**Background**

Hydrographic offices and survey contractors chart the seabed from ships, which are slow and costly in deep water. They want a torpedo-shaped autonomous underwater vehicle that runs survey lines by itself while the ship does other work. It comes with a rolling deck stand.

**Goals**

- Work in sea water down to 600 m, from -5 to 45 °C.
- Run 24 hours on one charge at 5 km/h with the sonar on, and reach 2 m/s against a current. It need not hover.
- Carry the customer's multibeam head (332 mm across, 119 mm high, 25 kg, looking down) and its processor (240 x 200 x 125 mm, 5 kg).
- Surface by itself after a leak, a power failure or a computer failure, and be found by day or night.
- Be caught from the deck without a swimmer, with snatches of 6 kN.
- Hang level from one crane hook, with a factor of three on its flooded weight.
- Stay dead on deck until someone arms it from outside.
- Withstand 200 N by hand at its highest point, which crews will grab.

**Constraints**

- 12 vehicles a year.
- Plain hull of 324 mm (12¾ in) nominal diameter; operators' slings and ramps take up to 340 mm. The sonar's section may be larger.
- At most 4.8 m long and, without its stand, 350 kg.
- The stand rolls through a 900 mm door.
- Works cost of €100,000, without sonar and navigation instruments.
- The maker is a marine equipment firm with its own machining, fabrication, electronics and assembly. Suppliers offer castings, forgings, extrusions, composites, plastics moulding and forming, additive manufacture, sheet and tube work, rubber, gears, grinding, coating and circuit boards.

---

## What 600 m and a 332 mm head ask for

At 600 m the sea presses with 1,025 x 9.81 x 600 = 6.0 MPa, which puts 6.03 x π x 162² = 497 kN on each end of the hull. The vehicle weighs about 293 kg. With trapped water it hangs at some 326 kg, so with the factor of three the lifting gear must take 9.6 kN.

The sonar head is wider than the hull, so it can't go inside a pressure tube. It hangs in a flooded bay behind the nose. The bay's fairings swell to 182 mm each side of the axis and 195 mm above it, and the upper swell holds larger foam slabs.

With the sonar on I estimate 220 W. Twelve battery modules with 2.2 Ah cells would hold 444 Wh each and give 5,328 / 220 = 24.2 hours, and cold takes more than the 1% to spare. With 2.9 Ah cells the same modules hold 585 Wh and give 7,020 / 220 = 31.9 hours. Another 911 mm battery section would make the vehicle 5.2 m long, which the length limit forbids.

## Choices that set the layout

| Choice | Taken | Alternative | Why it loses |
|---|---|---|---|
| Hull | 6061 tube, 14 mm wall | Titanium | Dearer to buy and turn; even the estimated 190 MPa at the Doppler opening is below the 240 MPa at which 6061-T6 yields |
| Service joints | Flush clamp, four screws | Radial screws, as in the one permanent splice | Twelve screws at every opening |
| Steering | Three fins at 120° | Four in a cross | A fourth drive, sensor and deep seal |
| Thruster | Oil-filled, at sea pressure | Dry motor | Its 18 mm shaft seal would hold 6 MPa at speed, with 1.5 kN of end thrust |
| Fairings | Printed or vacuum formed | Injection moulded | Twelve sets a year don't repay moulds within the cost aim |

From the nose aft come the sonar bay, payload, navigation, battery and tail sections. Half the battery lies on each side of the navigation section. That keeps the centre of gravity under the hook.

## A hull that the sea closes

A 148 mm bore radius leaves 14 mm of wall. The hoop stress is 2 x 6.03 x 162² / (162² - 148²) = 73 MPa. As a long unsupported tube it collapses at 70,000 / 3.64 x (14/155)³ = 14 MPa. By the same formula a 10 mm wall gives 5 MPa and would depend on its end supports.

Lengthwise, the weakest plain section is the 5 mm neck behind a clamp flange, at 6.03 x π x 153.5² / 4,744 = 94 MPa. A spigot with two O-rings backs it from inside. Depth pushes the joints together, so the clamps carry only handling and recovery loads.

The payload hull is 1,136 mm long, more than our lathe takes. It is made in two lengths that meet under the forward lifting band.

The Doppler log needs a 91 mm opening. The navigation housing is therefore 28.5 mm thick there, and 19.5 mm under the flat seat.

## Steering and thrust

A fin's lift of 105 N acts 24 mm behind its shaft and asks for 2.5 N m, plus seal friction. The worm gearmotor gives 3.5 N m at 10 rpm. Through 24:48 teeth at 95% that is 6.6 N m at 30°/s. The worm holds the fin without power.

- **Gear teeth:** at a 10 N m stall they carry 417 N, or about 155 MPa at the root of the 8 mm face.
- **Shaft:** bending at the upper bearing is 105 x 125 mm = 13 N m, or 40 MPa in 15 mm steel.
- **Bearings:** the sea pushes each shaft inward with 1.4 kN. An angular contact bearing takes this.

The fin drives sit dry on one removable core. Each shaft runs in its own cartridge, so the bending from a knock goes into the housing and not the gearbox.

The propeller is 300 mm across and driven directly. I estimate 2.1 N m at 2.3 m/s, against a rated 2.4 N m. A rubber sleeve over the motor can keeps the oil slightly above sea pressure. Its 15 ml charge covers the estimated 4.1 ml that cold and depth take.

## Coming up and being caught

A steel drop weight hangs on a release magnet under the tail. Dropping it adds 0.54 l x (7.85 - 1.025) = 3.7 kg of lift to the 2.4 kg that the vehicle is trimmed light. An emergency board with its own battery drops it on a leak, at excess depth, or when bus or computer fails.

The top of the nose is a second releasable piece, a foam float that carries out 20 m of line. A 6 kN snatch on the printed nose would go through its screws. Instead the line pulls a metal bar bolted to a beam behind the nose ring. The beam sees 369 N m, or 97 MPa at its bolt hole.

The lifting eye's apex lies over the centre of gravity. The forward band carries 79% of the load: 7.6 kN over two legs, or 41 MPa across the bolt holes.

## How the pieces are made

| Pieces | Material | Process | What it asks of the shape |
|---|---|---|---|
| Hull tubes | 6061-T6 | Turned on bored tube | One plain bore, details at the ends |
| End caps, fin housing | 6061-T6 | Turned from billet, milled | Round seats, ports on bolt circles |
| Clamp halves | 6061-T6 | Turned as a ring, split | Screw notches reached from outside |
| Sonar fairings | ABS | Vacuum formed, routed | Plain shells without ribs |
| Nose, tail fairings, masts, fins, propeller | PA12 | Nylon powder printing | Ribs, posts and sockets built in |
| Float, buoyancy blocks | Syntactic foam | Milled or routed | Solid blocks, open pockets |
| Fin and propeller shafts | 316 | Turned, ground | Seats stepped for assembly |
| Fin gears | 42CrMo4 | Hobbed | Hub beside the teeth |
| Lifting bands | 316 | Bent strip | Ears drilled in line |
| Lifting eye, rack plates | 6061-T6 | Laser cut | Flat profiles |
| Stand | 6061-T6 | Sawn tube, welded | One 50 mm square section |

Motors, batteries, instruments, connectors, seals, bearings, magnets and castors are bought.

## Wiring that stays dead on deck

A magnetic key screws into a blind hole and closes a reed switch through the wall, so arming needs no shaft seal. Without it the drive bus is open. The power board's supply leads run to port in the racks, and most data leads to starboard. Wet cables plug into the end caps, and no cable crosses a moving joint.

## Assembly and service

Fin cartridges go into their housing first, then the followers, the core with its motors, and the thruster, which is filled with oil and bled. The racks bolt to the navigation housing and are cabled on the bench. The hulls slide over them, the caps follow and the clamps close. Nose, bay and lifting eye come last. To reach a rack, the lifting eye, an end cap and a hull come off; a fin comes off with one screw.

## Check against the brief

The model below lacks two changes as yet: the heavier drop weight with its buoyancy, and the nose struts. Both hold up its release.

| Target | Verdict |
|---|---|
| 600 m | To be pressure-tested. The hull tubes' necks work out at 94 MPa lengthwise; the Doppler opening's edge is estimated at 190 MPa |
| 24 h at 5 km/h | 31.9 h on paper, a quarter of it in reserve; to be tested, above all in the cold |
| 2 m/s | To be tested |
| -5 to 45 °C | Oil volume covered by estimate; batteries to be tested |
| Sonar head and processor | Met: the 332 mm head hangs on four M8 bolts between fairings up to 356 mm apart inside, and the 125 mm high processor has 135 mm between the floor and the deck's rails |
| Surfaces by itself | After a power or computer failure, 2.4 + 3.7 = 6.1 kg of lift on paper; the release is to be tested. Missed for a large leak: 6.1 kg of lift covers about 6 litres, and the tail alone holds 11. The probes must act at the first water. For a flooded tail the drop weight must add over 11 x 1.025 - 2.4 = 8.9 kg of lift, with 8.9 - 3.7 = 5.2 kg of buoyancy added aft to match. Only 2 kg of the trim lead lies there, and the tail has no room for 8 litres of foam, so the battery hull must grow by some 120 mm, at some 4.3 kg of lift per 100 mm. Whether our lathe takes its 1,031 mm or it needs a splice like the payload hull's, and what leak the main hull can outrun, have to be worked out |
| Found by day or night | Strobe and radio fitted; range to be tested |
| 6 kN snatch | Met for a pull from ahead, 97 of 240 MPa in the beam. Catching the floating line from the deck with a grapnel has to be tried at sea. Missed for a steep pull, which also bears on the printed nose: at 6 kN that is 6 x 0.28 = 1.7 kN m, too much for its four M5 screws in nylon. Metal struts from the nose ring must hold the nose plate; their way past float, line bin and hydrophones and their fixings have to be worked out, and the nose then tested |
| Level lift, factor three | 41 MPa in the bands, up to 43 MPa with the changes; balance to be set anew and tested |
| Dead until armed | Met for the drives. Open for the emergency board after a mission: it stays live until it is told that the vehicle is on deck, and the buyer has to be asked whether that will do. A stray command could then drop the weight on a foot, so its safety pin, pulled at launch, must go back in as soon as the vehicle is aboard |
| 200 N at the top | Mast screws pull about 1.4 kN each on inserts in nylon; to be tested |
| Hull diameter | Met for the plain hull: 324 mm, 326 mm over the clamps and 330.4 mm over the lifting bands, of 340 mm allowed. The Doppler log and the drop weight stand out below, and slings must clear them; whether the operators' ramps do is still to be asked |
| 4.8 m | Met, 4.30 m over the probe guard, some 4.42 m with the longer battery hull |
| 350 kg | Met, about 293 kg. Drop weight, the 120 mm of hull and struts bring some 13 kg: about 306 kg |
| 900 mm door | Met, 790 mm with castors turned across |
| €100,000 | Not costed: pieces, bought units and labour have to be priced before release; bored aluminium tube, printed fairings and a standard lip seal serve it |

It steers only while it moves. I accept that, since survey lines need no hovering.

design.py (build123d, millimetres) builds the pieces and their assembly, and ends with product, the parts list, where each made piece names the folder of its shop programs. Its other words: bodies: what moves as one, the first standing still; joins: how the copies of a body hold; joints: a tree, each at 0 in the pose drawn; couples: gears, screws, belts and cables; cables: drawn only; order: each copy with the way it comes from, and how far; show: about six seconds of the product at work; yearly: how many are made in a year; spec: the ratings, loads, sizes and flows of such a product; drives: what moves each axis; balances: it walks, flies, swims or balances. Part 1 of 5:

FILE: design.py
"""X points aft from the nose plate and Z up. Angles about the hull run from the top toward port (-Y).
A turned piece is a pair of (x, radius) outlines, outside and inside, from its forward end aft."""

import math
from functools import cache

from build123d import *


# ---- Hull and its stations
HULL_R = 162
AXIS_Z = 520  # the hull's axis over the deck
BANDS = (312, 838, 1027, 2163, 2461, 3372)  # the six joints
NOSE_X, BAY_END_X, PAYLOAD_X, NAV_X, BATTERY_X, AFT_CAP_X = BANDS
BORE_R = 148  # tube that is bought bored to H11; a wall of 14: 73 MPa at 600 m, collapse at 14 MPa
SEAM_X = 3508  # aft end cap to tail fairing
EDGE_BREAK = 0.4  # a chamfer on the cut edges that a hand or the line meets; small pieces are tumbled instead
# The payload hull is longer than the lathe: two lengths meet under the bail's band, with two O-rings and twelve dog-point screws
LAP_L, LAP_STEP, LAP_R, LAP_SEAL_R, LAP_RINGS = 50, 20, 156, 154.5, (28, 37)  # the O-rings pass clear under the screw holes
LAP_SCREW, LAP_DOG, LAP_SCREW_X, LAP_SCREW_ANGLES = (8, 10), (5.5, 4.3), 11, range(15, 360, 30)  # 3 kN on the worst at three times the weight

# ---- Section joint: spigot, two O-rings, a pin and a flush clamp on tapered flanges
BAND_W, BAND_R, BAND_GAP = 50, 163, 1.5
GROOVE_R, GROOVE_END = 153.5, 25.5
FLANGE_R, FLANGE_W, FLANK = 158.5, 10, math.tan(math.radians(15))
SEAT_R, SPIGOT_R, SPIGOT_L, WET_SPIGOT_L = 148.5, 148.45, 30, 12
HULL_CORD, HULL_RINGS = 3.5, (8, 17)  # O-ring cord; grooves from the joint face
PIN_D, PIN_L, PIN_R, PIN_IN, PIN_ANGLE = 4, 10, 153.8, 6, 180
LUG, LUG_X, LUG_R = 12.5, 18.3, 158.4  # the clamp's tangential screws
NOTCH_X, NOTCH_Z, NOTCH_R = 12.3, 154.7, 3
REGISTER_R = 156  # where a fairing sits on a ring
PRY, PRY_R, PRY_ANGLES = (3, 16), 152, (90, 270)  # two levers in these slots part a dry joint; a vacuum of 0.2 bar draws it shut with 1.4 kN

# ---- Nose
NOSE_PLATE_R, NOSE_PLATE_T = 108, 8
NOSE_END = NOSE_X - GROOVE_END
NOSE_SKIN = [(NOSE_PLATE_T, 117), (20, 127), (45, 141), (100, 155), (170, 161), (220, HULL_R)]
NOSE_ROOM = [(20, 120), (47, 135.5), (101, 149.5), (170, 155.3), (220, REGISTER_R + 0.2)]
NOSE_SLOPES = [(1, 1), (1, 0)]
NOSE_RING_L, NOSE_RING_R, NOSE_SCREW_X = 50, 142, 38
NOSE_LIP_R, NOSE_LIP_T = 128, 6  # inside the ring: the foam stops against it, and the tow beam bears on it
NOSE_FOAM_T, NOSE_FOAM_WAY, NOSE_FOAM_COUNT = 70, 78, 2
FLOAT_Z, FLOAT_L, KNOT_X, KNOT_Y = 92, 170, 130, 22
FLOAT_HOLD_X, FLOAT_SPRING_Y, FLOAT_CONES = 70, 50, [(130, -104), (130, 104)]
LINE_D, LINE_BIN, LINE_GROOVE = 5, (60, 170, 76), [(NOSE_PLATE_T, 0), (110, 45)]
LINE_RECESS, LINE_RECESS_Z, LINE_RECESS_R, LINE_NOTCH = (116, 3), (12, 98), 5, 10  # in the nose plate: width and depth; base and apex; corners
SLOT_Z, SLOT_H, SLOT_L, SLOT_Y = -10, 46, 110, 98  # hydrophone pockets
HYDROPHONE_X, HYDROPHONE_D, HYDROPHONE_L = 72, 36, 34
PLATE_SCREWS = (120, 96)  # across, up
GUARD_SPAN, GUARD_OUT, GUARD_D, GUARD_WIRE = 130, 42, 12, 11
PROBE_Z = -28
# The recovery line is spliced into a bar that slides in the nose plate, so that its pull goes past the fairing to a beam behind the nose ring.
# A snatch of 6 kN puts 30 MPa on the eye and 100 MPa on beam and bolt
TOW_D, TOW_Z, TOW_OUT, TOW_TIP = 24, 25, 30, 4
TOW_EYE_X, TOW_EYE_D, TOW_EYE_MOUTH = -13, 12, 18
TOW_BEAM, TOW_BEAM_END, TOW_BEAM_FLAT, TOW_SCREWS = (288, 40, 28), (24, 9), 90, (20, 270)  # long, wide and deep; its ends, long and deep

# ---- Releases of the float and the drop weight: a magnet holds with 300 N until its coil is fed, and two springs push off with 15 N each
RELEASE_D, RELEASE_H, RELEASE_STUD, KEEPER_T = 40, 22, 9, 6
STIRRUP_W, STIRRUP_T = 30, 4  # a nut behind this web holds a magnet, whichever way its lead points
EJECTOR_D, EJECTOR_WIRE, EJECTOR_L, EJECTOR_FREE, EJECTOR_IN = 12, 1, 16, 32, 2
REST_GAP, REST_CONE = 0.3, (16, 5)  # the rests stand back from the magnet's face; their cones of 45 degrees can't wedge

# ---- Trim
# In sea water it floats level and 2.4 kg light. Lead fore and aft sets buoyancy and pitch apart; with most of it out, it floats in fresh water.
LEAD, SHIM_T, TRIM_STUDS = (100, 48, 8), 1, 60
FORE_TRIM, AFT_TRIM = (8, 6), (2, 3)  # plates and shims in a stack; there is room for 12 plates forward and 4 on each side aft
FORE_STUD_L, AFT_STUD_L, AFT_STUD_IN = 120, 50, 9
AFT_TRIM_X, AFT_TRIM_R, AFT_TRIM_ANGLES = 3642, 107, (110, 250)

# ---- Sonar bay: rows of x, half width, top, bottom, fullness of the lower half
BAY_L = BAY_END_X - NOSE_X
BAY_ROWS = [(26, 162, 162, 162, 2), (46, 162.4, 163, 162.1, 2), (90, 166, 171, 163, 2.05), (155, 175, 184, 164, 2.2), (225, 181, 192, 165, 2.3),
            (295, 182, 195, 165, 2.3), (360, 179, 193, 165, 2.25), (415, 173, 184, 164, 2.15), (455, 166, 171, 163, 2.05),
            (480, 162.8, 164, 162.2, 2), (500, 162, 162, 162, 2)]
BAY_WALL, BAY_SEAM = 4, 0.3
BAY_WEB, BAY_RING_L, BAY_WEB_R = (22, 34), 46, 124
BAY_SCREW_X, BAY_SCREW_ANGLES = 36, (55, 125)
BAY_VENTS = [(388, 97), (210, 14)]  # x, angle
HEAD_X, HEAD_D, HEAD_H, HEAD_Z = 263, 332, 119, -31  # multibeam head: middle, size, top
HEAD_ARCH, HEAD_ARCH_R, HEAD_ARCH_SLOPE = -22, 150, 0.8  # the fairings' opening from the side: apex, round, flanks
HEAD_PLATE, HEAD_BOLTS, HEAD_PLATE_SCREWS = (300, 292, 8), (180, 180), 240
TONGUE_L, TONGUE_W, TONGUE_X = 215, (LEAD[0], 40), 191  # the plate reaches out beyond the head: forward for lead, aft for an anode
BAR = 20
BAY_BAR_L, BAY_RAIL_Y, BAY_STRUT = BAY_L - 2 * BAY_WEB[1], 136, (85, 105)
BAY_RAIL_Z = HEAD_Z + HEAD_PLATE[2] + BAR / 2
FOAM_T, FOAM_R, FOAM_Z, FOAM_COUNT, FOAM_TUNNEL = 86, 156, -2, 5, (96, 26)  # the tunnel takes the cables: width, roof
SWELL_FOAM_R = 166  # the slabs between the two outer ones use the swell of the fairings

# ---- End caps and navigation section
CAP_R, CAP_DEEP = 138.5, 100
FORE_CAP_L = PAYLOAD_X - BAY_END_X
FORE_PLATE = (CAP_DEEP - WET_SPIGOT_L, FORE_CAP_L + SPIGOT_L - CAP_DEEP)
FORE_PORT_R, FORE_PORT_ANGLES = 70, (0, 60, 120, 240, 300, 180)  # sonar, hydrophone, probe, float release, hydrophone, depth sensor
FORE_RELIEFS = (32, 72), (125, 157)  # on the wet and the dry side
AFT_CAP_L = SEAM_X - AFT_CAP_X
AFT_PLATE, AFT_RECESS_R, AFT_REGISTER_L = (CAP_DEEP - SPIGOT_L, 118), 146, 32
AFT_RELIEF, RELIEF_R, AFT_WEB_T = (36, 68), 150, 16  # the web keeps a leak in the tail from the battery
AFT_PORT_R, AFT_PORT_ANGLES = 124, (30, 150)  # masts, drop weight
VACUUM_X, VACUUM_Y, VACUUM_Z, VACUUM_POCKET_D, VACUUM_WAY = 93, 25, -146, 32, (6, -124)  # in the belly: to port the main hull's, to starboard the tail's
# The switch: a magnet key, screwed into a blind hole, closes a reed switch through the wall (6 mT where it needs 2). Without it nothing drives
KEY_X, KEY_ANGLE, KEY_SEAT_R, KEY_THREAD, KEY_HEAD, KEY_MAGNET = 94, 300, 156, (16, 1.5, 15), (24, 14), (10, 10)
KEY_WASHER_T, KEY_LIFT = 2, 1.7  # a rubber washer, squeezed to this, keeps the key from working loose
REED_R, REED_D, REED_L = 126, 8, 26
# Four anodes. Their seats, the faces of all joints and the clamps' flanks are left bare of anodising, so that the wet aluminium is one conductor
ANODE, ANODE_R, ANODE_ANGLE, TUBE_ANODE_ANGLE = (30, 20), 128, 210, 300
EARTH_Z = 110  # a bonding lead ties each end cap to its rack as well
PORT_D, PORT_PITCH = 12, 1.25
FEED_D, FEED_PITCH = 20, 1.5
NAV_L, NAV_BORE_R, NAV_RELIEF, NAV_RELIEF_R = BATTERY_X - NAV_X, 133.5, (6, 30, 58), (144, BORE_R)  # stepped under the clamp
DVL_Z, DVL_D, DVL_FLANGE_D, DVL_FLANGE_T, DVL_SCREWS = -153, 90, 128, 6, 78  # Doppler head, under the hull; its seat is only as deep as its seal needs
DVL_RING, DVL_GROOVE = (94, 2.5), (3.3, 2)  # its face seal: bore and cord; width and depth
INS, INS_Z, INS_SCREWS = (200, 150, 140), 25, (126, 116)

# ---- Racks, battery and electronics
# Half of the battery lies in each rack, so that the centre of gravity lies under the apex of the bail's eye.
RACK_L, RACK_RING_R, RACK_RING_T, RACK_SCREW_R = 808, 147, 6, 139
RAILS = [(side * y, z) for y, z in ((38, -99), (90, 60)) for side in (-1, 1)]
RAIL_W, RAIL_SCREWS = 15, (30, 404, 778)
FLOOR_W, FLOOR_T, DECK_W, DECK_T, SHELF_END = 226, 4, 200, 3, 4
FLOOR_Z, DECK_Z = RAILS[0][1] + BAR / 2, RAILS[2][1] + BAR / 2
WINDOW_D, WINDOW, RING_SLOT = 34, (45, 110), (103, -20)  # power to port, data to starboard
CELL_D, CELL_L, CELL_PITCH, CELLS = 18.4, 65, 18.6, (8, 7)
MODULE, MODULE_BASE = (160, 71, 130), 11
MODULE_X, MODULE_Y, MODULE_SCREWS = (125, 289, 519, 683), (-75, 0, 75), 110
UNIT_X, UNIT_SCREWS = (140, 400, 660), (140, 80)  # three places on each deck
STACK, STACK_HOLES = (95.89, 90.17), [(5.08, 5.08), (5.08, 85.09), (90.81, 8.89), (90.81, 82.55)]  # PC/104: the board, and its holes from a corner
PCB_T, SPACER_L = 1.6, 6
POWER_BOARD = (150, 90)
POWER_PLUGS = {"lane 1": (64, -8), "lane 2": (64, 8), "lane 3": (64, 24), "shore": (64, -24), "tail": (24, -36), "payload": (8, -36), "Doppler": (-8, -36),
               "navigation": (-22, -36), "emergency": (-38, -36), "computer": (-54, -36), "control": (-50, 36), "switch": (4, 36)}
EMERGENCY_BOARD, EMERGENCY_SCREWS, BACKUP = (100, 120), (90, 110), (164, 60, 36)  # they lie on the battery rack's floor, in the places of two rows
EMERGENCY_PLUGS = {"supply": (40, -36), "backup": (-42, -17), "radio": (-42, -38), "computer": (-42, 1), "weight": (40, 12), "aft leak": (40, 36),
                   "modem": (-28, 52), "float": (-12, 52), "depth": (4, 52), "fore leak": (20, 52)}
LEAK_BOARD, LEAK_SCREWS, LEAK_Z = (44, 26), 34, -123  # a probe lies low at each end of the hull, where water runs in a dive or a climb
PROCESSOR, PROCESSOR_MIDDLE = (240, 200, 125), (MODULE_X[0] + MODULE_X[1] - MODULE_SCREWS) / 2

# ---- Bail
STRAP_X, STRAP_W, STRAP_T, LINER_T, SQUEEZE = (1932, 2619), 64, 2, 1.5, 0.3
STRAP_EDGE_R = 0.5  # the strip is bought with rolled edges
EAR_TOP, EAR_BEND = 222, 4
BAIL_T, BAIL_Z, BAIL_X = 20, 167, (1886, 2670)
BAIL_PAD_T = 6  # squeezed by 1 under the bail, it keeps a band taut
BAIL_CROWN, BAIL_CROWN_R = (2070, 132), 182  # the round over the eye
BAIL_FORE_TOP, BAIL_AFT_TOP = 262, 232
EYE_X, EYE_Z, EYE_R = (2026, 2132), 228, 38  # the middles of its two ends
APEX, APEX_R, EYE_ROUND = (2077, 284), 30, 4  # over the centre of gravity: the hook finds it
EAR_PLATE, EAR_Z, EAR_BOLTS = (STRAP_W, 48, 10), 198, (32, 22)

# ---- Tail
TAIL_SKIN = [(SEAM_X, HULL_R), (3560, 161), (3620, 158.5), (3690, 153.5), (3750, 147), (3820, 137.5), (3888, 126)]
FIN_RING_X, FIN_RING_L, FIN_X = 3888, 100, 3938
FIN_RING_R = (TAIL_SKIN[-1][1], 99.5)
FAIRING_T, FAIRING_GAP = 4.5, 0.3
TUBE_X = AFT_CAP_X + AFT_PLATE[1]
TUBE_L = FIN_RING_X - TUBE_X
TUBE_R, TUBE_BORE_R, TUBE_SEAT_R, TUBE_COLLAR_R, TUBE_BOLT_R = 96, 89, 90, 111, 104  # dry tail
TUBE_FLANGE, TUBE_COLLAR, TUBE_AFT_FLANGE, TUBE_SPIGOT_L = 12, (100, 204), 46, 17
TAIL_CORD, TAIL_RINGS, FIN_RINGS, BOSS_RING = 2.5, (3.5, 9.5), (4.5, 11), 5
TUBE_BOLT_ANGLES, TUBE_POCKET = range(0, 360, 60), (18, 97, 3.5)  # for the aft bolts: width, floor, corner
WELL_X, WELL_FLOOR_R = 3636, 105
WELLS = {"power": (64, 88, 60, 44), "data": (24, 60, 42, 30)}  # angle, mouth, floor, screws apart
WELL_DRAIN = (8, 14)  # a slot in the low side of each, from its floor up
FAIRING_POSTS = [(3684, 36), (3684, 140), (3852, 36), (3852, 140)]  # x, angle
FAIRING_SCREW_X, FAIRING_SCREW_ANGLES = 3528, (60, 120)
FLOOD_SLOTS = [(3576, 114, 22, 50), (3845, 116, 66, 14)]  # x, angle, along, round
SPINE_X, SPINE_W, SPINE_Z = (3545, 3714, 3800), 36, (108, 120, 148)
SPINE_SCREWS, MAST_SCREWS, BEACON_SCREWS = (3656, 3682), (3558, 3612), (3641, 3705)
MAST_X, MAST_CHORD, MAST_T, MAST_CAP_Z, MAST_TOP, MAST_CAP = 3571, 118, 36, 348, 385, (122, 54)
FOOT_W, FOOT_Z, FOOT_X = 52, 166, (3504, 3634, 3716)
MAST_DUCT_X, MAST_DUCT_D, JUMPER_Z = 3578, 22, 179  # the duct passes the aerials' plug
BEACON_X, BEACON_CHORD, BEACON_T, BEACON_Z, BEACON_D, BEACON_TOP = 3671, 48, 34, 316, 50, 358
HATCH_X, HATCH_D = 3778, 76
KEEL_X, KEEL, KEEL_Z, KEEL_ROUND = 3625, (160, 68, 56), -SPINE_Z[0] - STIRRUP_T - RELEASE_H, 10
KEEL_BOLT_X, KEEL_SPRING_X, KEEL_CONE_X, KEEL_CLEAR = 28, 44, 66, 4
CHEEK, CHEEK_GAP, CHEEK_LUG_R = (92, 10, 16), 0.5, 10  # the rest holds the weight from both sides: long, thick and deep
SAFETY_D, SAFETY_Z, SAFETY_PLAY = 8, -38, (0.2, 2)  # a pin holds the weight on deck and under the crane, and is pulled at launch; its play in lugs and weight
KEEL_LOOP_X, KEEL_LOOP_Y, KEEL_LOOP_Z = (3560, 3612), -48, -195  # the release's lead hangs out beside the weight
TAIL_FOAM_X, TAIL_FOAM_T, TAIL_FOAM_R, TAIL_FOAM_GAPS, TAIL_RIBS = 3708, 66, (137, 127), (20, 1), (60, 150)  # gaps above and below

# ---- Fins: heights are measured from the hull's axis
FIN_ANGLES, FIN_POSE, FIN_RANGE, FIN_STOP = (0, 120, 240), (-12, 0, 0), 25, 30
FIN_ROOT, FIN_TIP, FIN_THICK = ((-43, 128), (113, 85)), ((13, 333), (108, 333)), 0.14
FIN_SCREW_Z = 134
TANG, TANG_TOP, TANG_LEAD_IN = ((114, 13), (155, 8)), 200, (1.5, 6)  # from each height on, its thickness; chamfer of its tip, taper in the fin
# the drives in the fin ring
FIN_BORE_R, FIN_SPIGOT_L, FIN_FLOOR, FIN_AFT_FACE, FIN_BOSS_L, CONE_SEAT_R = 76, 20, 78, 106, 14, 94
CARTRIDGE_Z, CARTRIDGE_D, CARTRIDGE_FLANGE, CARTRIDGE_L, CARTRIDGE_PCD = 101, 36, (58, 6), 29.5, 46
FIN_BEARING, FIN_BEARING_Z = (15, 28, 7), (74.5, 91.5)  # the upper one takes the sea's 1.4 kN on the shaft
FIN_CLIPS = (14.3, 1), (29.4, 1.2)  # on the shaft and in the bore: groove, thickness
TIGHT = 0.011  # on the diameter of a seat in a bearing, m5
FIN_SEAL, FIN_SEAL_PRESS, FIN_SHAFT_END = (17, 23, 5), 0.1, 48.5
GEAR_MODULE, PINION_TEETH, FOLLOWER_TEETH, BACKLASH = 1, 24, 48, 0.08
GEAR_Z, GEAR_W, HUB_L, PINION_HUB_D, FOLLOWER_HUB_D = 54, 8, 8, 18, 27
SET_SCREW = (5, 6)
GEAR_CENTRES = GEAR_MODULE * (PINION_TEETH + FOLLOWER_TEETH) / 2
STOP_D, STOP_PRESS, STOP_L, STOP_IN, STOP_FLOOR_R = 5, 0.03, 20, 9, 15
FIN_KEY, PROP_KEY = (5, 16, 3, 2.3), (5, 20, 3, 2.3)  # DIN 6885: width, length, depth in shaft and in hub
MAGNET = (6, 2.5)
MOTOR_Z, GEARBOX, GEARBOX_SCREWS, MOTOR_CAN, MOTOR_SHAFT = 45.5, (-31, 18, 40, 33), ((-25, 12), 15), (31.5, 52), (8, 24.5)
CORE_X, CORE_R, CORE_T, CORE_PILOT, CORE_SCREW_R = FIN_RING_X - FIN_SPIGOT_L, 88, 6, 2, 82
ARM_X = CORE_X + CORE_PILOT
ARM, ARM_SCREWS, ARM_FORK = (80, 44, 8), 12, 17
SENSOR_BOARD, SENSOR_SCREWS = (22, 38), 28
CORE_WAY_R, CORE_WAY_D, CORE_BORE = 50, 20, 16
POST_L, POST_R, POST_ANGLES = 60, 70, (90, 210, 330)
DRIVE_PLATE_R, DRIVE_PLATE_T, DRIVE_PLATE_WAY = 86, 3, 36
DRIVE_PLATE_X = CORE_X - CORE_T - POST_L - DRIVE_PLATE_T
SERVO, SERVO_Z, SERVO_SCREWS = (55, 30, 15), 38, 47
TAIL_BOARD_R, TAIL_BOARD_WAY, TAIL_POST_R, TAIL_POST_L, TAIL_LEAK_Z = 75, 30, 66, 30, -69
TAIL_POST_ANGLES = (0, 120, 240)
TAIL_PLUGS = {"supply": (56, -12), "servo": (56, 6), "leak": (-58, -12), "throttle": (-56, 14), "bus": (-34, 52), "motor 1": (0, -30),
              "motor 2": (26, -30), "motor 3": (-26, -30),
              "sensor 1": (0, 28), "sensor 2": (22, 28), "sensor 3": (-22, 28)}

# ---- Thruster
CAN_X = FIN_RING_X + FIN_AFT_FACE
SEAL_RING_X, RETAINER_X, RETAINER_END, HUB_X, HUB_END, TIP_X = 4098, 4137, 4168, 4170, 4205, 4250
CONE_R = {SEAL_RING_X: 66, RETAINER_X: 54, RETAINER_END: 44, HUB_X: 43.3, HUB_END: 31.5}
CAN_L = SEAL_RING_X - CAN_X
CAN_R, CAN_FLANGE, CAN_BOLT_R, CAN_COLLAR, CAN_PORT_X = 50, (72, 10), 62, (55, 40), 25
AIR_WAY_D, AIR_WAY_R, AIR_WAY_X = 25, 44.5, (16, 63)  # a groove over the stator, kept free of glue, leads the air from both its sides to the vent
STATOR_D, STATOR_L, STATOR_X, ROTOR_BORE = 85, 23, 32, 51
THRUST_BEARING, THRUST_X, FRONT_BEARING = (20, 47, 14), 70, (15, 32, 9)
LOCK_NUT, PROP_SEAL, PROP_SEAT_D = (20, 32, 6), (18, 30, 7), 14  # the propeller's nut, at 15 N m, puts 120 MPa on the shoulder between them
# The compensator is a rubber sleeve, stretched by 11% over the can, with a hole to the oil under it. It holds 9 ml for each mm that it swells:
# its charge of 15 ml at 0.2 bar, and 30 ml at 0.3. The 175 ml of oil give it 3.3 when hot, and take 4.1 when cold and deep.
COMPENSATOR, COMPENSATOR_SWELL, COMPENSATOR_PORT = (90, 2, 56), 1.7, (60, 4)  # free bore, wall and length; its hole's place and size
OIL_CLAMP, OIL_CLAMP_BITE = (7, 0.6), 0.3
BLEED_X, BLEED_R, BLEED_ANGLE = 15, 53, 22
SEAL_CORD, SEAL_RING_GROOVE = 1.5, -4
SEAL_SCREW_R, RETAINER_SCREW_R, MOTOR_FEED_R = 38, 32, 28
BUSH_D, BUSH_FLATS, BUSH_FLANGE = 26, 21, (34, 4)  # its flats drive the propeller, and its flange takes the thrust
SHAFT_END_X, SPINNER_SEAT_R, PROP_WASHER = 4222, (20, 24), (10.5, 30, 2.5)
PROP_PITCH, PROP_POSE = 190, 75  # 1.55 m/s at 550 rpm and 56 W; 2.3 m/s at 810 rpm and 2.1 N m
BLADE = [(28, 38, 13), (45, 42, 12), (70, 46, 9.5), (100, 46, 7), (125, 37, 4.8), (142, 24, 3), (150, 10, 1.8)]  # radius, chord, thickness

# ---- Cradle: heights are measured from the hull's axis
SQUARE, SQUARE_WALL = 50, 3
CRADLE_X, CRADLE_Y, CRADLE_TOP, CRADLE_POST = (1135, 1320, 2815, 3000), 275, -98, 75
CRADLE_L = CRADLE_X[-1] - CRADLE_X[0] + SQUARE
CRADLE_LOW = CRADLE_TOP - SQUARE - CRADLE_POST  # top of the lower rails
PAD = (110, 50, 6)
VEE = (HULL_R + PAD[2] - SQUEEZE) * math.sqrt(2)  # across plus down, anywhere on a chock's face
CASTOR_PLATE, CASTOR_Y, CASTOR_POSE = (235, 120, 15), 240, (155, 235, 125, 235)
CASTOR_AFT = 40  # of its plate's middle
CASTOR_BOLTS, CASTOR_H, WHEEL, CASTOR_TRAIL = (105, 80), 232, (200, 50), 55
TIE_X, TIE_W, TIE_T = (1245, 2895), 45, 1.5
LOOP_X, LOOP_W = 2350, 25  # a spare strap round the port rails

# ---- Screws
PITCH = {3: 0.5, 4: 0.7, 5: 0.8, 6: 1, 8: 1.25, 10: 1.5, 12: 1.75}
CLEAR = {3: 3.4, 4: 4.5, 5: 5.5, 6: 6.6, 8: 9, 10: 11}
CAP_HEAD = {3: (5.5, 2.5), 4: (7, 3), 5: (8.5, 4), 6: (10, 5), 8: (13, 6)}  # head, key
WASHER = (6.4, 12, 1.6)  # M6
HEXAGON = {6: (10, 4, 5.2, 7), 8: (13, 5.3, 6.8, 9.2), 10: (16, 6.4, 8.4, 11.4)}  # across flats, head, nut, nut with its insert
SUNK = 2.24  # a countersunk head, in diameters
UP, DOWN = (Align.CENTER, Align.CENTER, Align.MIN), (Align.CENTER, Align.CENTER, Align.MAX)


# ======== Places and features that many pieces share
def axial(x, r, angles, way):
    """Places on a bolt circle at x; their Z points aft (way 1) or forward (way -1)."""
    return [Rot(a, 0, 0) * Pos(x, 0, r) * Rot(0, 90 * way, 0) for a in angles]


def across(x, spots, way):
    """The same at given (y, z)."""
    return [Pos(x, y, z) * Rot(0, 90 * way, 0) for y, z in spots]


def radial(x, r, angles):
    return [Rot(a, 0, 0) * Pos(x, 0, r) for a in angles]


def corners(a, b, at=(0, 0)):
    return [(at[0] + i * a / 2, at[1] + j * b / 2) for i in (-1, 1) for j in (-1, 1)]


def level(spots, z, way=1):
    """Places at (x, y) on a level face; their Z points up (way 1) or down."""
    return [Pos(x, y, z) * Rot(0 if way > 0 else 180, 0, 0) for x, y in spots]


def both(angles):
    return [*angles, *(-a for a in angles)]


def between(outline, x):
    """The radius of an outline at x."""
    (x0, r0), (x1, r1) = next((p, q) for p, q in zip(outline, outline[1:]) if p[0] <= x <= q[0])
    return r0 + (r1 - r0) * (x - x0) / (x1 - x0)


def holes(places, d, depth, above=0):
    with Locations(*[p * Pos(0, 0, above) for p in places]):
        Cylinder(d / 2, depth + above, align=DOWN, mode=Mode.SUBTRACT)


def tapped(places, d, depth):
    """Blind threads, drilled three pitches deeper."""
    holes(places, d, depth)
    holes(places, d - PITCH[d], depth + 3 * PITCH[d])


def countersunk(places, d, depth, above=0):
    holes(places, CLEAR[d], depth)
    with Locations(*places):
        Cone(d / 2, SUNK * d / 2, (SUNK - 1) * d / 2, align=DOWN, mode=Mode.SUBTRACT)
    if above:
        holes(places, SUNK * d, 0, above)


def rims(part, places, d):
    """The edges where round pockets, with their floors at these places, open into a piece's skin."""
    def on_rim(edge, floor):
        spots = [floor.to_local_coords(edge @ t) for t in (0.1, 0.5, 0.9)]
        return edge.geom_type != GeomType.LINE and all(abs(math.hypot(p.X, p.Y) - d / 2) < 0.01 and p.Z > 1 for p in spots)

    return [edge for place in places for edge in part.edges() if on_rim(edge, Plane(place))]


def outlines(plate):
    """The outer edges of both faces of a plate."""
    return [edge for face in plate.faces().filter_by(Plane.XY) for edge in face.outer_wire().edges()]


def section(outside, inside=(), plane=Plane.XY):
    """The half section of a turned piece."""
    with BuildSketch(plane) as half:
        with BuildLine():
            Polyline(*outside, *(inside or [(outside[0][0], 0), (outside[-1][0], 0)])[::-1], close=True)
        make_face()
    return half.sketch


UPRIGHT = Plane((0, 0, 0), x_dir=(0, 0, 1), z_dir=(0, 1, 0))  # for pieces turned about Z: (z, radius)


def shifted(outline, x, way=1):
    return [(x + way * d, r) for d, r in outline][::way]


def ring_groove(x, r, cord):
    """An O-ring groove that squeezes the cord by 20%."""
    width, root = round(4 * cord / 3, 1), round(r + 0.05 - 0.8 * cord, 2)
    return [(x, r), (x, root), (x + width, root), (x + width, r)]


def relief(xs, bore, root):
    """A wide groove in a bore, which saves weight."""
    return [(xs[0], bore), (xs[0], root), (xs[1], root), (xs[1], bore)]


def ring_root(r, cord):
    """The diameter that an O-ring is stretched to, by about 2%, in a spigot of radius r."""
    return 2 * ring_groove(0, r, cord)[1][1]


def ring_middle(x, cord):
    return x + round(4 * cord / 3, 1) / 2


def spigot(r, length, cord, grooves):
    """From its tip, with a lead-in, to the face that it stands on at 0."""
    return shifted([(0, r), *(p for d in grooves for p in ring_groove(d, r, cord)), (length - 2.5, r), (length, r - 0.9)], 0, -1)


FLANGE = [(0, FLANGE_R - 0.5), (0.5, FLANGE_R), (FLANGE_W, FLANGE_R), (FLANGE_W + (FLANGE_R - GROOVE_R) * FLANK, GROOVE_R), (GROOVE_END, GROOVE_R)]
HULL_END = [*FLANGE, (GROOVE_END, HULL_R - 0.5), (GROOVE_END + 0.5, HULL_R)]
DRY_SPIGOT, WET_SPIGOT = spigot(SPIGOT_R, SPIGOT_L, HULL_CORD, HULL_RINGS), spigot(SPIGOT_R, WET_SPIGOT_L, 0, ())
MOUTH = [(0, SEAT_R + 1.2), (3.3, SEAT_R)]
SEAL_BORE = [*MOUTH, (SPIGOT_L + 2, SEAT_R), (SPIGOT_L + 3, BORE_R)]
PIN_SEAT, PIN_SOCKET = (PIN_D, PIN_IN + 1.5), (PIN_D + 0.3, PIN_L - PIN_IN + 2)


def pin_at(x, way):
    return axial(x, PIN_R, [PIN_ANGLE], way)


PRY_CUTTER = 4


def pry_at(x, way):
    """The middles of the slots' floors in a joint face at x; the flange lies aft of it (way 1) or forward."""
    return radial(x + way * (PRY[0] - PRY_CUTTER / 2), PRY_R, PRY_ANGLES)


def pry_slots(places):
    for place in places:
        with BuildSketch(Plane(place)) as slot:
            SlotOverall(PRY[1], PRY_CUTTER, rotation=90)
        extrude(slot.sketch, FLANGE_R - PRY_R, mode=Mode.SUBTRACT)


def cones(places, mode):
    """The locating cones of a rest, and their seats."""
    with Locations(*places):
        Cone(REST_CONE[0] / 2, REST_CONE[0] / 2 - REST_CONE[1], REST_CONE[1], align=UP, mode=mode)


# ======== Pressure hull
PAYLOAD_L, EXTENSION_L, BATTERY_L = STRAP_X[0] - PAYLOAD_X, NAV_X - STRAP_X[0], AFT_CAP_X - BATTERY_X
LAP_TIP_R = LAP_SEAL_R - 0.05
LAP = spigot(LAP_TIP_R, LAP_L - 0.5, HULL_CORD, LAP_RINGS)[:-1] + [(1 - LAP_STEP, LAP_TIP_R), (1 - LAP_STEP, LAP_R - 0.5), (1.5 - LAP_STEP, LAP_R - 0.05),
                                                                 (0, LAP_R - 0.05), (0, HULL_R)]
PAYLOAD_HULL = HULL_END + shifted(LAP, PAYLOAD_L, -1), SEAL_BORE + [(PAYLOAD_L + LAP_L - 0.5, BORE_R)]
EXTENSION = [(0, HULL_R)] + shifted(HULL_END, EXTENSION_L, -1), [
    (0, LAP_R + 0.5), (0.5, LAP_R), (LAP_STEP, LAP_R), (LAP_STEP + 4, LAP_SEAL_R), (LAP_L, LAP_SEAL_R), (LAP_L, BORE_R)] + shifted(SEAL_BORE, EXTENSION_L, -1)
BATTERY_HULL = HULL_END + shifted(HULL_END, BATTERY_L, -1), SEAL_BORE + shifted(SEAL_BORE, BATTERY_L, -1)
PAYLOAD_PINS, EXTENSION_PINS, BATTERY_PINS = pin_at(0, -1), pin_at(EXTENSION_L, 1), pin_at(0, -1) + pin_at(BATTERY_L, 1)
LAP_THREADS, LAP_SOCKETS = radial(LAP_SCREW_X, HULL_R, LAP_SCREW_ANGLES), radial(PAYLOAD_L + LAP_SCREW_X, HULL_R, LAP_SCREW_ANGLES)
LAP_SOCKET = (LAP_DOG[0] + 0.2, LAP_SCREW[1] + 0.2)  # blind; one jig drills both lengths, and so clocks their pins


def hull_tube(outline, pins, lap_holes=(), size=None):
    with BuildPart() as hull:
        revolve(section(*outline), Axis.X)
        holes(pins, *PIN_SOCKET)
        if lap_holes:
            holes(lap_holes, *size)
    return hull.part


def make_payload_hull():
    return hull_tube(PAYLOAD_HULL, PAYLOAD_PINS, LAP_SOCKETS, LAP_SOCKET)


def make_hull_extension():
    return hull_tube(EXTENSION, EXTENSION_PINS, LAP_THREADS, (LAP_SCREW[0], HULL_R - LAP_R + 1))


def make_battery_hull():
    return hull_tube(BATTERY_HULL, BATTERY_PINS)


CLAMP_LIP_R, CLAMP_ROOF_R = GROOVE_R + 0.4, FLANGE_R + 0.5
CLAMP_SIDE = [(FLANGE_W - 0.5 * FLANK, CLAMP_ROOF_R), (FLANGE_W + (FLANGE_R - CLAMP_LIP_R) * FLANK, CLAMP_LIP_R), (BAND_W / 2, CLAMP_LIP_R)]
CLAMP = [(-BAND_W / 2, BAND_R - 0.5), (0.5 - BAND_W / 2, BAND_R), (BAND_W / 2 - 0.5, BAND_R), (BAND_W / 2, BAND_R - 0.5)], shifted(CLAMP_SIDE, 0,
    -1) + CLAMP_SIDE
CLAMP_HOLES, CLAMP_THREADS = ([Pos(x, -BAND_GAP, z) * Rot(-90, 0, 0) for x in (-LUG_X, LUG_X)] for z in (LUG_R, -LUG_R))
CLAMP_NOTCH_L = 60


@cache
def make_clamp_half():
    with BuildPart() as clamp:
        revolve(section(*CLAMP), Axis.X)
        split(bisect_by=Plane.XZ.offset(BAND_GAP))
        with BuildSketch(Plane.XY.offset(NOTCH_Z)):  # room for the screws' heads
            with Locations(*[(side * (NOTCH_X + BAND_W / 2), -LUG - CLAMP_NOTCH_L / 2) for side in (-1, 1)]):
                RectangleRounded(BAND_W, CLAMP_NOTCH_L, NOTCH_R)
        extrude(amount=BAND_R - NOTCH_Z, mode=Mode.SUBTRACT)
        skin = clamp.faces().filter_by(GeomType.CYLINDER).filter_by(lambda face: face.radius == BAND_R)[0]
        chamfer([edge for edge in skin.edges() if abs(edge.center().X) < BAND_W / 2 - 1 and abs(edge.center().Z) > NOTCH_Z + 1], EDGE_BREAK)  # ends and notches
        holes(CLAMP_HOLES, CLEAR[4], LUG)
        tapped(CLAMP_THREADS, 4, 13)
    return clamp.part


FORE_CAP = WET_SPIGOT + HULL_END + shifted(DRY_SPIGOT + HULL_END, FORE_CAP_L, -1), [
    (-WET_SPIGOT_L, CAP_R), *relief(FORE_RELIEFS[0], CAP_R, RELIEF_R), (FORE_PLATE[0], CAP_R), (FORE_PLATE[0], 0), (FORE_PLATE[1], 0),
    (FORE_PLATE[1], CAP_R), *relief(FORE_RELIEFS[1], CAP_R, RELIEF_R), (FORE_CAP_L + SPIGOT_L, CAP_R)]
FORE_PORTS, FORE_ANODE = axial(FORE_PLATE[0], FORE_PORT_R, FORE_PORT_ANGLES, -1), across(FORE_PLATE[0], [(0, 0)], -1)
FORE_EARTH, FORE_PRY = across(FORE_PLATE[1], [(0, EARTH_Z)], 1), pry_at(FORE_CAP_L, -1)
LEAK_SPOTS = [(side * LEAK_SCREWS / 2, LEAK_Z) for side in (-1, 1)]
FORE_LEAK_THREADS = across(FORE_PLATE[1], LEAK_SPOTS, 1)


def make_forward_end_cap():
    with BuildPart() as cap:
        revolve(section(*FORE_CAP), Axis.X)
        holes(FORE_PORTS, PORT_D, FORE_PLATE[1] - FORE_PLATE[0])
        tapped(FORE_ANODE, 6, 12)
        tapped(FORE_EARTH, 5, 10)
        tapped(FORE_LEAK_THREADS, 3, 7)
        pry_slots(FORE_PRY)
        holes(pin_at(0, -1) + pin_at(FORE_CAP_L, 1), *PIN_SEAT)
    return cap.part


NAV_INSIDE = [(-SPIGOT_L, NAV_BORE_R), *relief(NAV_RELIEF[::2], NAV_BORE_R, NAV_RELIEF_R[0])[:2], *relief(NAV_RELIEF[1:], *NAV_RELIEF_R)[:3],
              (NAV_RELIEF[2], NAV_BORE_R)]
NAV = DRY_SPIGOT + HULL_END + shifted(DRY_SPIGOT + HULL_END, NAV_L, -1), NAV_INSIDE + shifted(NAV_INSIDE, NAV_L, -1)
RACK_ANGLES = range(0, 360, 60)
NAV_THREADS = axial(-SPIGOT_L, RACK_SCREW_R, RACK_ANGLES, -1), axial(NAV_L + SPIGOT_L, RACK_SCREW_R, RACK_ANGLES, 1)
DVL_SEAT = level([(NAV_L / 2, 0)], DVL_Z, -1)
DVL_THREADS = level(corners(DVL_SCREWS, DVL_SCREWS, (NAV_L / 2, 0)), DVL_Z, -1)
DVL_SPOT_D, DVL_BORE_L, NAV_PRY = DVL_FLANGE_D + 1, 31, pry_at(0, 1) + pry_at(NAV_L, -1)
DVL_BORE_D = DVL_D + 1  # the opening narrows at depth, and stays clear of the head


def make_navigation_housing():
    with BuildPart() as housing:
        revolve(section(*NAV), Axis.X)
        holes(DVL_SEAT, DVL_SPOT_D, 0, HULL_R + DVL_Z)
        holes(DVL_SEAT, DVL_BORE_D, DVL_BORE_L)
        tapped(DVL_THREADS + NAV_THREADS[0] + NAV_THREADS[1], 5, 12)
        holes(pin_at(0, -1) + pin_at(NAV_L, 1), *PIN_SEAT)
        pry_slots(NAV_PRY)
        chamfer(rims(housing, DVL_SEAT, DVL_SPOT_D), EDGE_BREAK)
    return housing.part


AFT_CAP_END, AFT_SEAT_X, AFT_WEB_X = AFT_CAP_L + AFT_REGISTER_L, AFT_PLATE[1] - TUBE_SPIGOT_L - 1, AFT_PLATE[0] + AFT_WEB_T
AFT_CAP = DRY_SPIGOT + HULL_END + [(AFT_CAP_L - 0.5, HULL_R), (AFT_CAP_L, HULL_R - 0.5), (AFT_CAP_L, REGISTER_R), (AFT_CAP_END - 1, REGISTER_R),
                                   (AFT_CAP_END, REGISTER_R - 1)], [
    (-SPIGOT_L, CAP_R), *relief(AFT_RELIEF, CAP_R, RELIEF_R),
    (AFT_PLATE[0], CAP_R), (AFT_PLATE[0], FEED_D / 2), (AFT_WEB_X, FEED_D / 2), (AFT_WEB_X, TUBE_BORE_R),
    (AFT_SEAT_X, TUBE_BORE_R), (AFT_SEAT_X, TUBE_R), (AFT_PLATE[1] - 2.5, TUBE_R), (AFT_PLATE[1], TUBE_R + 0.9), (AFT_PLATE[1], AFT_RECESS_R),
    (AFT_CAP_END, AFT_RECESS_R)]
AFT_PORTS, AFT_THREADS = axial(AFT_PLATE[1], AFT_PORT_R, AFT_PORT_ANGLES, 1), axial(AFT_PLATE[1], TUBE_BOLT_R, TUBE_BOLT_ANGLES, 1)
AFT_ANODE = axial(AFT_PLATE[1], ANODE_R, [ANODE_ANGLE], 1)
AFT_FAIRING_THREADS = radial(FAIRING_SCREW_X - AFT_CAP_X, REGISTER_R, both(FAIRING_SCREW_ANGLES))
AFT_EARTH, AFT_PRY = across(AFT_PLATE[0], [(0, EARTH_Z)], -1), pry_at(0, 1)
KEY_SEAT, KEY_THREAD_L, REED_SEAT = radial(KEY_X, KEY_SEAT_R, [KEY_ANGLE]), KEY_THREAD[2] + 0.5, axial(AFT_PLATE[0], REED_R, [KEY_ANGLE], -1)
KEY_SPOT_D = KEY_HEAD[0] + 1
VACUUM_PORTS, VACUUM_THREAD_L = level([(VACUUM_X, side * VACUUM_Y) for side in (-1, 1)], VACUUM_Z, -1), 19
VACUUM_DEPTHS = VACUUM_WAY[1] - VACUUM_Z + 4, -VACUUM_Z - TUBE_BORE_R + 8  # to the cross hole; into the tail
VACUUM_CROSS = across(AFT_PLATE[0], [(-VACUUM_Y, VACUUM_WAY[1])], -1)


def make_aft_end_cap():
    with BuildPart() as cap:
        revolve(section(*AFT_CAP), Axis.X)
        holes(AFT_PORTS, PORT_D, AFT_PLATE[1] - AFT_PLATE[0])
        tapped(AFT_THREADS + AFT_ANODE, 6, 15)
        holes(AFT_FAIRING_THREADS, 5, REGISTER_R - AFT_RECESS_R + 1)
        holes(pin_at(0, -1), *PIN_SEAT)
        pry_slots(AFT_PRY)
        tapped(AFT_EARTH, 5, 10)
        tapped(REED_SEAT, REED_D, REED_L + 2)
        holes(KEY_SEAT, KEY_SPOT_D, 0, HULL_R - KEY_SEAT_R)
        holes(KEY_SEAT, KEY_THREAD[0], KEY_THREAD_L)
        holes(KEY_SEAT, KEY_THREAD[0] - KEY_THREAD[1], KEY_THREAD_L + 3 * KEY_THREAD[1])
        holes(VACUUM_PORTS, VACUUM_POCKET_D, 0, HULL_R + VACUUM_Z)
        holes(VACUUM_PORTS, PORT_D, VACUUM_THREAD_L)
        for port, depth in zip(VACUUM_PORTS, VACUUM_DEPTHS):
            holes([port], PORT_D - PORT_PITCH, depth)
        holes(VACUUM_CROSS, VACUUM_WAY[0], VACUUM_X - AFT_PLATE[0])
        chamfer(rims(cap, VACUUM_PORTS, VACUUM_POCKET_D) + rims(cap, KEY_SEAT, KEY_SPOT_D), EDGE_BREAK)
    return cap.part


KEY_R, KEY_RELIEF = KEY_THREAD[0] / 2, (3, 6.8)
KEY = [(-KEY_THREAD[2], KEY_R - 1), (1 - KEY_THREAD[2], KEY_R), (-KEY_RELIEF[0], KEY_R), (-KEY_RELIEF[0], KEY_RELIEF[1]), (0, KEY_RELIEF[1]),
       (0, KEY_HEAD[0] / 2), (KEY_HEAD[1] - 1, KEY_HEAD[0] / 2), (KEY_HEAD[1], KEY_HEAD[0] / 2 - 1)], ()
KEY_BORE = (KEY_MAGNET[0] + 0.1, KEY_MAGNET[1] + 0.5)


def make_switch_key():  # its head is knurled
    with BuildPart() as key:
        revolve(section(*KEY, UPRIGHT), Axis.Z)
        holes(level([(0, 0)], -KEY_THREAD[2], -1), *KEY_BORE)
    return key.part


# ======== Nose, flooded
NOSE_LIP_X, TOW_BEAM_X = WET_SPIGOT_L - NOSE_LIP_T, NOSE_X + WET_SPIGOT_L
NOSE_RING = shifted(WET_SPIGOT + FLANGE + [(GROOVE_END, REGISTER_R), (NOSE_RING_L - 1, REGISTER_R), (NOSE_RING_L, REGISTER_R - 1)], 0, -1), [
    (-NOSE_RING_L, NOSE_RING_R), (NOSE_LIP_X, NOSE_RING_R), (NOSE_LIP_X, NOSE_LIP_R), (WET_SPIGOT_L, NOSE_LIP_R)]
NOSE_LIP_THREADS = across(WET_SPIGOT_L, corners(*TOW_SCREWS), 1)
NOSE_SCREW_ANGLES = both((45, 135))
NOSE_RING_THREADS = radial(-NOSE_SCREW_X, REGISTER_R, NOSE_SCREW_ANGLES)
NOSE_SCREWS = radial(NOSE_X - NOSE_SCREW_X, HULL_R - 0.3, NOSE_SCREW_ANGLES)
PLATE_HOLES = across(0, corners(*PLATE_SCREWS), -1)
HYDROPHONES = [Pos(HYDROPHONE_X, side * SLOT_Y, SLOT_Z) * Rot(-90 * side, 0, 0) for side in (-1, 1)]
NOSE_T, SHELF_Z = 6, FLOAT_Z - REST_GAP
FLOAT_HOLD, FLOAT_SPRINGS = [(FLOAT_HOLD_X, 0)], [(FLOAT_HOLD_X, side * FLOAT_SPRING_Y) for side in (-1, 1)]
FLOAT_MAGNET, FLOAT_SPRING_Z = level(FLOAT_HOLD, FLOAT_Z - RELEASE_H), FLOAT_Z + EJECTOR_IN - EJECTOR_L
KNOTS, EJECTOR_SEAT_D = [(KNOT_X, side * KNOT_Y) for side in (-1, 1)], EJECTOR_D + 0.5


def make_nose_ring():
    with BuildPart() as ring:
        revolve(section(*NOSE_RING), Axis.X)
        holes(NOSE_RING_THREADS, 5, REGISTER_R - NOSE_RING_R + 1)
        holes(NOSE_LIP_THREADS, 5, NOSE_LIP_T)
        holes(pin_at(0, 1), *PIN_SEAT)
    return ring.part

def nose_body(curve, end):
    with BuildPart() as body:
        with BuildSketch():
            with BuildLine():
                Spline(*curve, tangents=NOSE_SLOPES)
                Polyline(curve[-1], (end, curve[-1][1]), (end, 0), (curve[0][0], 0), curve[0])
            make_face()
        revolve(axis=Axis.X)
    return body.part.rotate(Axis.X, -90)


def nose_pockets(grow):
    with BuildPart() as pockets:
        for side in (-1, 1):
            with BuildSketch(Plane.XZ.offset(-side * (SLOT_Y - grow))):
                with Locations((0, SLOT_Z)):
                    SlotOverall(2 * (SLOT_L + grow), SLOT_H + 2 * grow)
            extrude(amount=-side * HULL_R)
    return pockets.part


def saddle(grow):
    """The way of the tow bar under the line's bin."""
    with BuildSketch(Plane.YZ) as way:
        SlotCenterToCenter(2 * TOW_Z, TOW_D + 2 * grow, rotation=90)
    return way.sketch


def make_nose_fairing():
    with BuildPart() as room:
        add(nose_body(NOSE_ROOM, NOSE_X))
        add(nose_pockets(NOSE_T), mode=Mode.SUBTRACT)
        with Locations((0, 0, SHELF_Z - NOSE_T)):  # the shelf under the float
            Box(2 * (FLOAT_L + NOSE_T), 2 * HULL_R, HULL_R, align=UP, mode=Mode.SUBTRACT)
        with Locations((KNOT_X, 0, SHELF_Z)):  # under it hang the line's bin, the magnet's stirrup and the springs' cups
            Box(LINE_BIN[0] + 6, LINE_BIN[1] + 6, LINE_BIN[2] + 3, align=DOWN, mode=Mode.SUBTRACT)
        with Locations(FLOAT_MAGNET[0] * Pos(0, 0, -STIRRUP_T)):
            Box(RELEASE_D + 10, STIRRUP_W, RELEASE_H, align=UP, mode=Mode.SUBTRACT)
        holes(level(FLOAT_SPRINGS, SHELF_Z), EJECTOR_D + 7, SHELF_Z - FLOAT_SPRING_Z + 3)
        extrude(Pos(NOSE_ROOM[0][0], 0, 0) * saddle(1.5), FLOAT_L, dir=(1, 0, 0))
    with BuildPart() as line_bin:
        with BuildSketch(Plane.XY.offset(SHELF_Z)):
            with Locations((KNOT_X, 0)):
                RectangleRounded(*LINE_BIN[:2], 6)
        extrude(amount=-LINE_BIN[2])
        extrude(saddle(4.5), FLOAT_L, dir=(1, 0, 0), mode=Mode.SUBTRACT)
    with BuildPart() as fairing:
        add(nose_body(NOSE_SKIN, NOSE_END))
        add(room.part, mode=Mode.SUBTRACT)
        add(nose_pockets(0), mode=Mode.SUBTRACT)
        with Locations((0, 0, SHELF_Z)):
            Box(2 * FLOAT_L, 2 * HULL_R, HULL_R, align=UP, mode=Mode.SUBTRACT)
        cones(level(FLOAT_CONES, SHELF_Z), Mode.ADD)
        add(line_bin.part, mode=Mode.SUBTRACT)
        holes(FLOAT_MAGNET, RELEASE_D + 1, 0, RELEASE_H)
        holes(FLOAT_MAGNET, CLEAR[6], STIRRUP_T)
        holes(level(FLOAT_SPRINGS, FLOAT_SPRING_Z), EJECTOR_SEAT_D, 0, EJECTOR_L)
        holes(level(FLOAT_SPRINGS, FLOAT_SPRING_Z) + level(KNOTS, SHELF_Z - LINE_BIN[2]), 5, 3)  # drains
        with BuildSketch(Plane.YZ.offset(NOSE_PLATE_T)):  # for the probe, the tow bar and the guard's nuts
            Circle(50)
            SlotCenterToCenter(GUARD_SPAN, 30)
        extrude(amount=NOSE_ROOM[0][0], mode=Mode.SUBTRACT)
        holes([Pos(NOSE_PLATE_T, 0, 0) * p for p in PLATE_HOLES], 6, NOSE_ROOM[0][0])  # for inserts
        holes(HYDROPHONES, PORT_D + 0.5, NOSE_T)
        holes(radial(FLOAT_L, -HULL_R + 12, [0]), 16, 20)  # drain
        holes(radial(NOSE_X - NOSE_RING_L - 10, HULL_R, [0]), 5, 10)  # air vent
        countersunk(NOSE_SCREWS, 5, 8, 1)
    return fairing.part


KEEPER_SEAT_D, GROOVE_W, GROOVE_H = RELEASE_D + 0.2, 8, LINE_D + 2


def make_recovery_float():  # solid foam; it carries the end of the line out, for a grapnel to catch
    with BuildPart() as buoy:
        add(nose_body(NOSE_SKIN, NOSE_END))
        with Locations((0, 0, FLOAT_Z)):
            Box(2 * (FLOAT_L - 1), 2 * HULL_R, HULL_R, align=UP, mode=Mode.INTERSECT)
        holes(level(KNOTS, FLOAT_Z, -1), LINE_D + 2, HULL_R - FLOAT_Z)
        holes(level(FLOAT_HOLD, FLOAT_Z, -1), KEEPER_SEAT_D, KEEPER_T)
        holes(level(FLOAT_SPRINGS, FLOAT_Z, -1), EJECTOR_SEAT_D, EJECTOR_IN)
        cones(level(FLOAT_CONES, FLOAT_Z), Mode.SUBTRACT)
        with BuildSketch(Plane.XY.offset(FLOAT_Z)):
            SlotCenterPoint(Vector(LINE_GROOVE[0]) / 2 + Vector(LINE_GROOVE[1]) / 2, LINE_GROOVE[1], GROOVE_W)
        extrude(amount=GROOVE_H, mode=Mode.SUBTRACT)
    return buoy.part


KEEPER = [(0, RELEASE_D / 2), (KEEPER_T - 0.5, RELEASE_D / 2), (KEEPER_T, RELEASE_D / 2 - 0.5)], ()


@cache
def make_float_keeper():  # magnetic stainless steel, left bare; the drop weight has one too
    with BuildPart() as keeper:
        revolve(section(*KEEPER, UPRIGHT), Axis.Z)
    return keeper.part


NOSE_FOAM_R = NOSE_RING_R - 0.1


@cache
def make_nose_foam():
    with BuildPart() as disc:
        with BuildSketch():
            Circle(NOSE_FOAM_R)
            Circle(NOSE_FOAM_WAY / 2, mode=Mode.SUBTRACT)
        extrude(amount=NOSE_FOAM_T)
    return disc.part


NOSE_PLATE = [(0, NOSE_PLATE_R - 8), (NOSE_PLATE_T - 2, NOSE_PLATE_R - 2), (NOSE_PLATE_T, NOSE_PLATE_R - 2)], ()
GUARD_HOLES, PROBE_HOLE = across(0, [(side * GUARD_SPAN / 2, 0) for side in (-1, 1)], -1), across(0, [(0, PROBE_Z)], -1)
TOW_HOLE = across(0, [(0, TOW_Z)], -1)


def line_recess():
    """The three-cornered hollow in the nose plate that the line lies in."""
    with BuildSketch(Plane.YZ) as recess:
        Polygon((0, LINE_RECESS_Z[1]), *[(side * LINE_RECESS[0] / 2, LINE_RECESS_Z[0]) for side in (-1, 1)], align=None)
        fillet(recess.vertices(), LINE_RECESS_R)
    return recess.sketch


def hollow_rim(plate):
    """The edges of hollow and notch in the front face."""
    return [edge for edge in plate.faces().sort_by(Axis.X)[0].outer_wire().edges() if edge.geom_type == GeomType.LINE or edge.radius < NOSE_PLATE_R / 2]


def make_nose_plate():
    with BuildPart() as plate:
        revolve(section(*NOSE_PLATE), Axis.X)
        extrude(line_recess(), LINE_RECESS[1], dir=(1, 0, 0), mode=Mode.SUBTRACT)
        with BuildSketch(Plane.YZ):  # open above, so that the line pulls free
            with Locations((0, NOSE_PLATE_R)):
                SlotOverall(2 * (NOSE_PLATE_R - FLOAT_Z + LINE_NOTCH), LINE_NOTCH, rotation=90)
        extrude(amount=NOSE_PLATE_T, mode=Mode.SUBTRACT)
        chamfer(hollow_rim(plate), EDGE_BREAK)
        countersunk(PLATE_HOLES, 5, NOSE_PLATE_T)
        holes(GUARD_HOLES, GUARD_D + 0.5, NOSE_PLATE_T)
        holes(PROBE_HOLE, PORT_D + 0.5, NOSE_PLATE_T)
        holes(TOW_HOLE, TOW_D + 0.5, NOSE_PLATE_T)
    return plate.part


GUARD_BEND, GUARD_IN, GUARD_THREAD = 18, 19, 29


def make_probe_guard():
    half = GUARD_SPAN / 2
    with BuildPart() as guard:
        with BuildLine():
            FilletPolyline((GUARD_IN, -half), (-GUARD_OUT, -half), (-GUARD_OUT, half), (GUARD_IN, half), radius=GUARD_BEND)
        with BuildSketch(Plane.YZ.offset(GUARD_IN)):
            with Locations((-half, 0)):
                Circle(GUARD_WIRE / 2)
        sweep()
        with Locations(*across(GUARD_IN, [(-half, 0), (half, 0)], -1)):  # rolled threads
            Cylinder(GUARD_D / 2, GUARD_THREAD, align=UP)
    return guard.part


TOW_BAR = [(-TOW_OUT, TOW_D / 2 - TOW_TIP), (TOW_TIP - TOW_OUT, TOW_D / 2), (TOW_BEAM_X, TOW_D / 2)], ()
TOW_EYE, TOW_THREAD = radial(TOW_EYE_X, TOW_D / 2, (90, 270)), (10, 25)


def make_tow_bar():
    with BuildPart() as bar:
        revolve(section(*TOW_BAR), Axis.X)
        holes(TOW_EYE[:1], TOW_EYE_D, TOW_D)
        with Locations(*TOW_EYE):
            Cone(TOW_EYE_D / 2, TOW_EYE_MOUTH / 2, (TOW_EYE_MOUTH - TOW_EYE_D) / 2, align=DOWN, mode=Mode.SUBTRACT)
        tapped(across(TOW_BEAM_X, [(0, 0)], 1), *TOW_THREAD)
    return bar.part


TOW_BEAM_HOLES, TOW_BOLT_HOLE = across(TOW_BEAM_END[1], corners(*TOW_SCREWS), 1), across(TOW_BEAM[2], [(0, TOW_Z)], 1)


def tow_beam_side():
    """Its thin ends lie between the nose ring's lip and the bay ring's web."""
    (length, _, depth), (end_l, end_t) = TOW_BEAM, TOW_BEAM_END
    half = [(length / 2, 0), (length / 2, end_t), (length / 2 - end_l, end_t), (TOW_BEAM_FLAT / 2, depth)]
    with BuildSketch(UPRIGHT) as side:
        Polygon(*half, *[(-z, x) for z, x in half[::-1]], align=None)
        fillet([v for v in side.vertices() if abs(abs(v.X) - half[2][0]) < 0.1], 20)
    return side.sketch


def make_tow_beam():
    with BuildPart() as beam:
        extrude(tow_beam_side(), TOW_BEAM[1] / 2, both=True)
        countersunk(TOW_BEAM_HOLES, 5, TOW_BEAM_END[1])
        holes(TOW_BOLT_HOLE, CLEAR[TOW_THREAD[0]], TOW_BEAM[2])
    return beam.part


# ======== Sonar bay, flooded
BAY_REGISTER_R = HULL_R - BAY_WALL - 0.2
BAY_RING = FLANGE + [(GROOVE_END, BAY_REGISTER_R), (BAY_RING_L - 1, BAY_REGISTER_R), (BAY_RING_L, BAY_REGISTER_R - 1)], MOUTH + [
    (BAY_WEB[0], SEAT_R), (BAY_WEB[0], BAY_WEB_R), (BAY_WEB[1], BAY_WEB_R), (BAY_WEB[1], 150), (BAY_RING_L, 150)]
BAY_BARS = [(side * y, z) for y, z in ((BAY_RAIL_Y, BAY_RAIL_Z), BAY_STRUT) for side in (-1, 1)]
BAY_RING_HOLES = across(BAY_WEB[0], BAY_BARS, -1)
BAY_RING_THREADS = radial(BAY_SCREW_X + 3, BAY_REGISTER_R, both(BAY_SCREW_ANGLES))


@cache
def make_bay_ring():
    with BuildPart() as ring:
        revolve(section(*BAY_RING), Axis.X)
        holes(BAY_RING_HOLES, CLEAR[8], BAY_WEB[1] - BAY_WEB[0])
        holes(BAY_RING_THREADS, 4, 9)
        holes(pin_at(0, -1), *PIN_SOCKET)
    return ring.part


def bar_ends(length):
    return across(0, [(0, 0)], -1) + across(length, [(0, 0)], 1)


BAY_RAIL_HOLES = level([(HEAD_X - BAY_WEB[1] + side * HEAD_PLATE_SCREWS / 2, 0) for side in (-1, 1)], BAR / 2)


@cache
def make_bay_rail():
    with BuildPart() as rail:
        Box(BAY_BAR_L, BAR, BAR, align=(Align.MIN, Align.CENTER, Align.CENTER))
        tapped(bar_ends(BAY_BAR_L), 8, 20)
        holes(BAY_RAIL_HOLES, 6, BAR)
    return rail.part


@cache
def make_bay_strut():
    with BuildPart() as strut:
        with BuildSketch(Plane.YZ):
            Circle(BAR / 2)
        extrude(amount=BAY_BAR_L)
        tapped(bar_ends(BAY_BAR_L), 8, 20)
    return strut.part
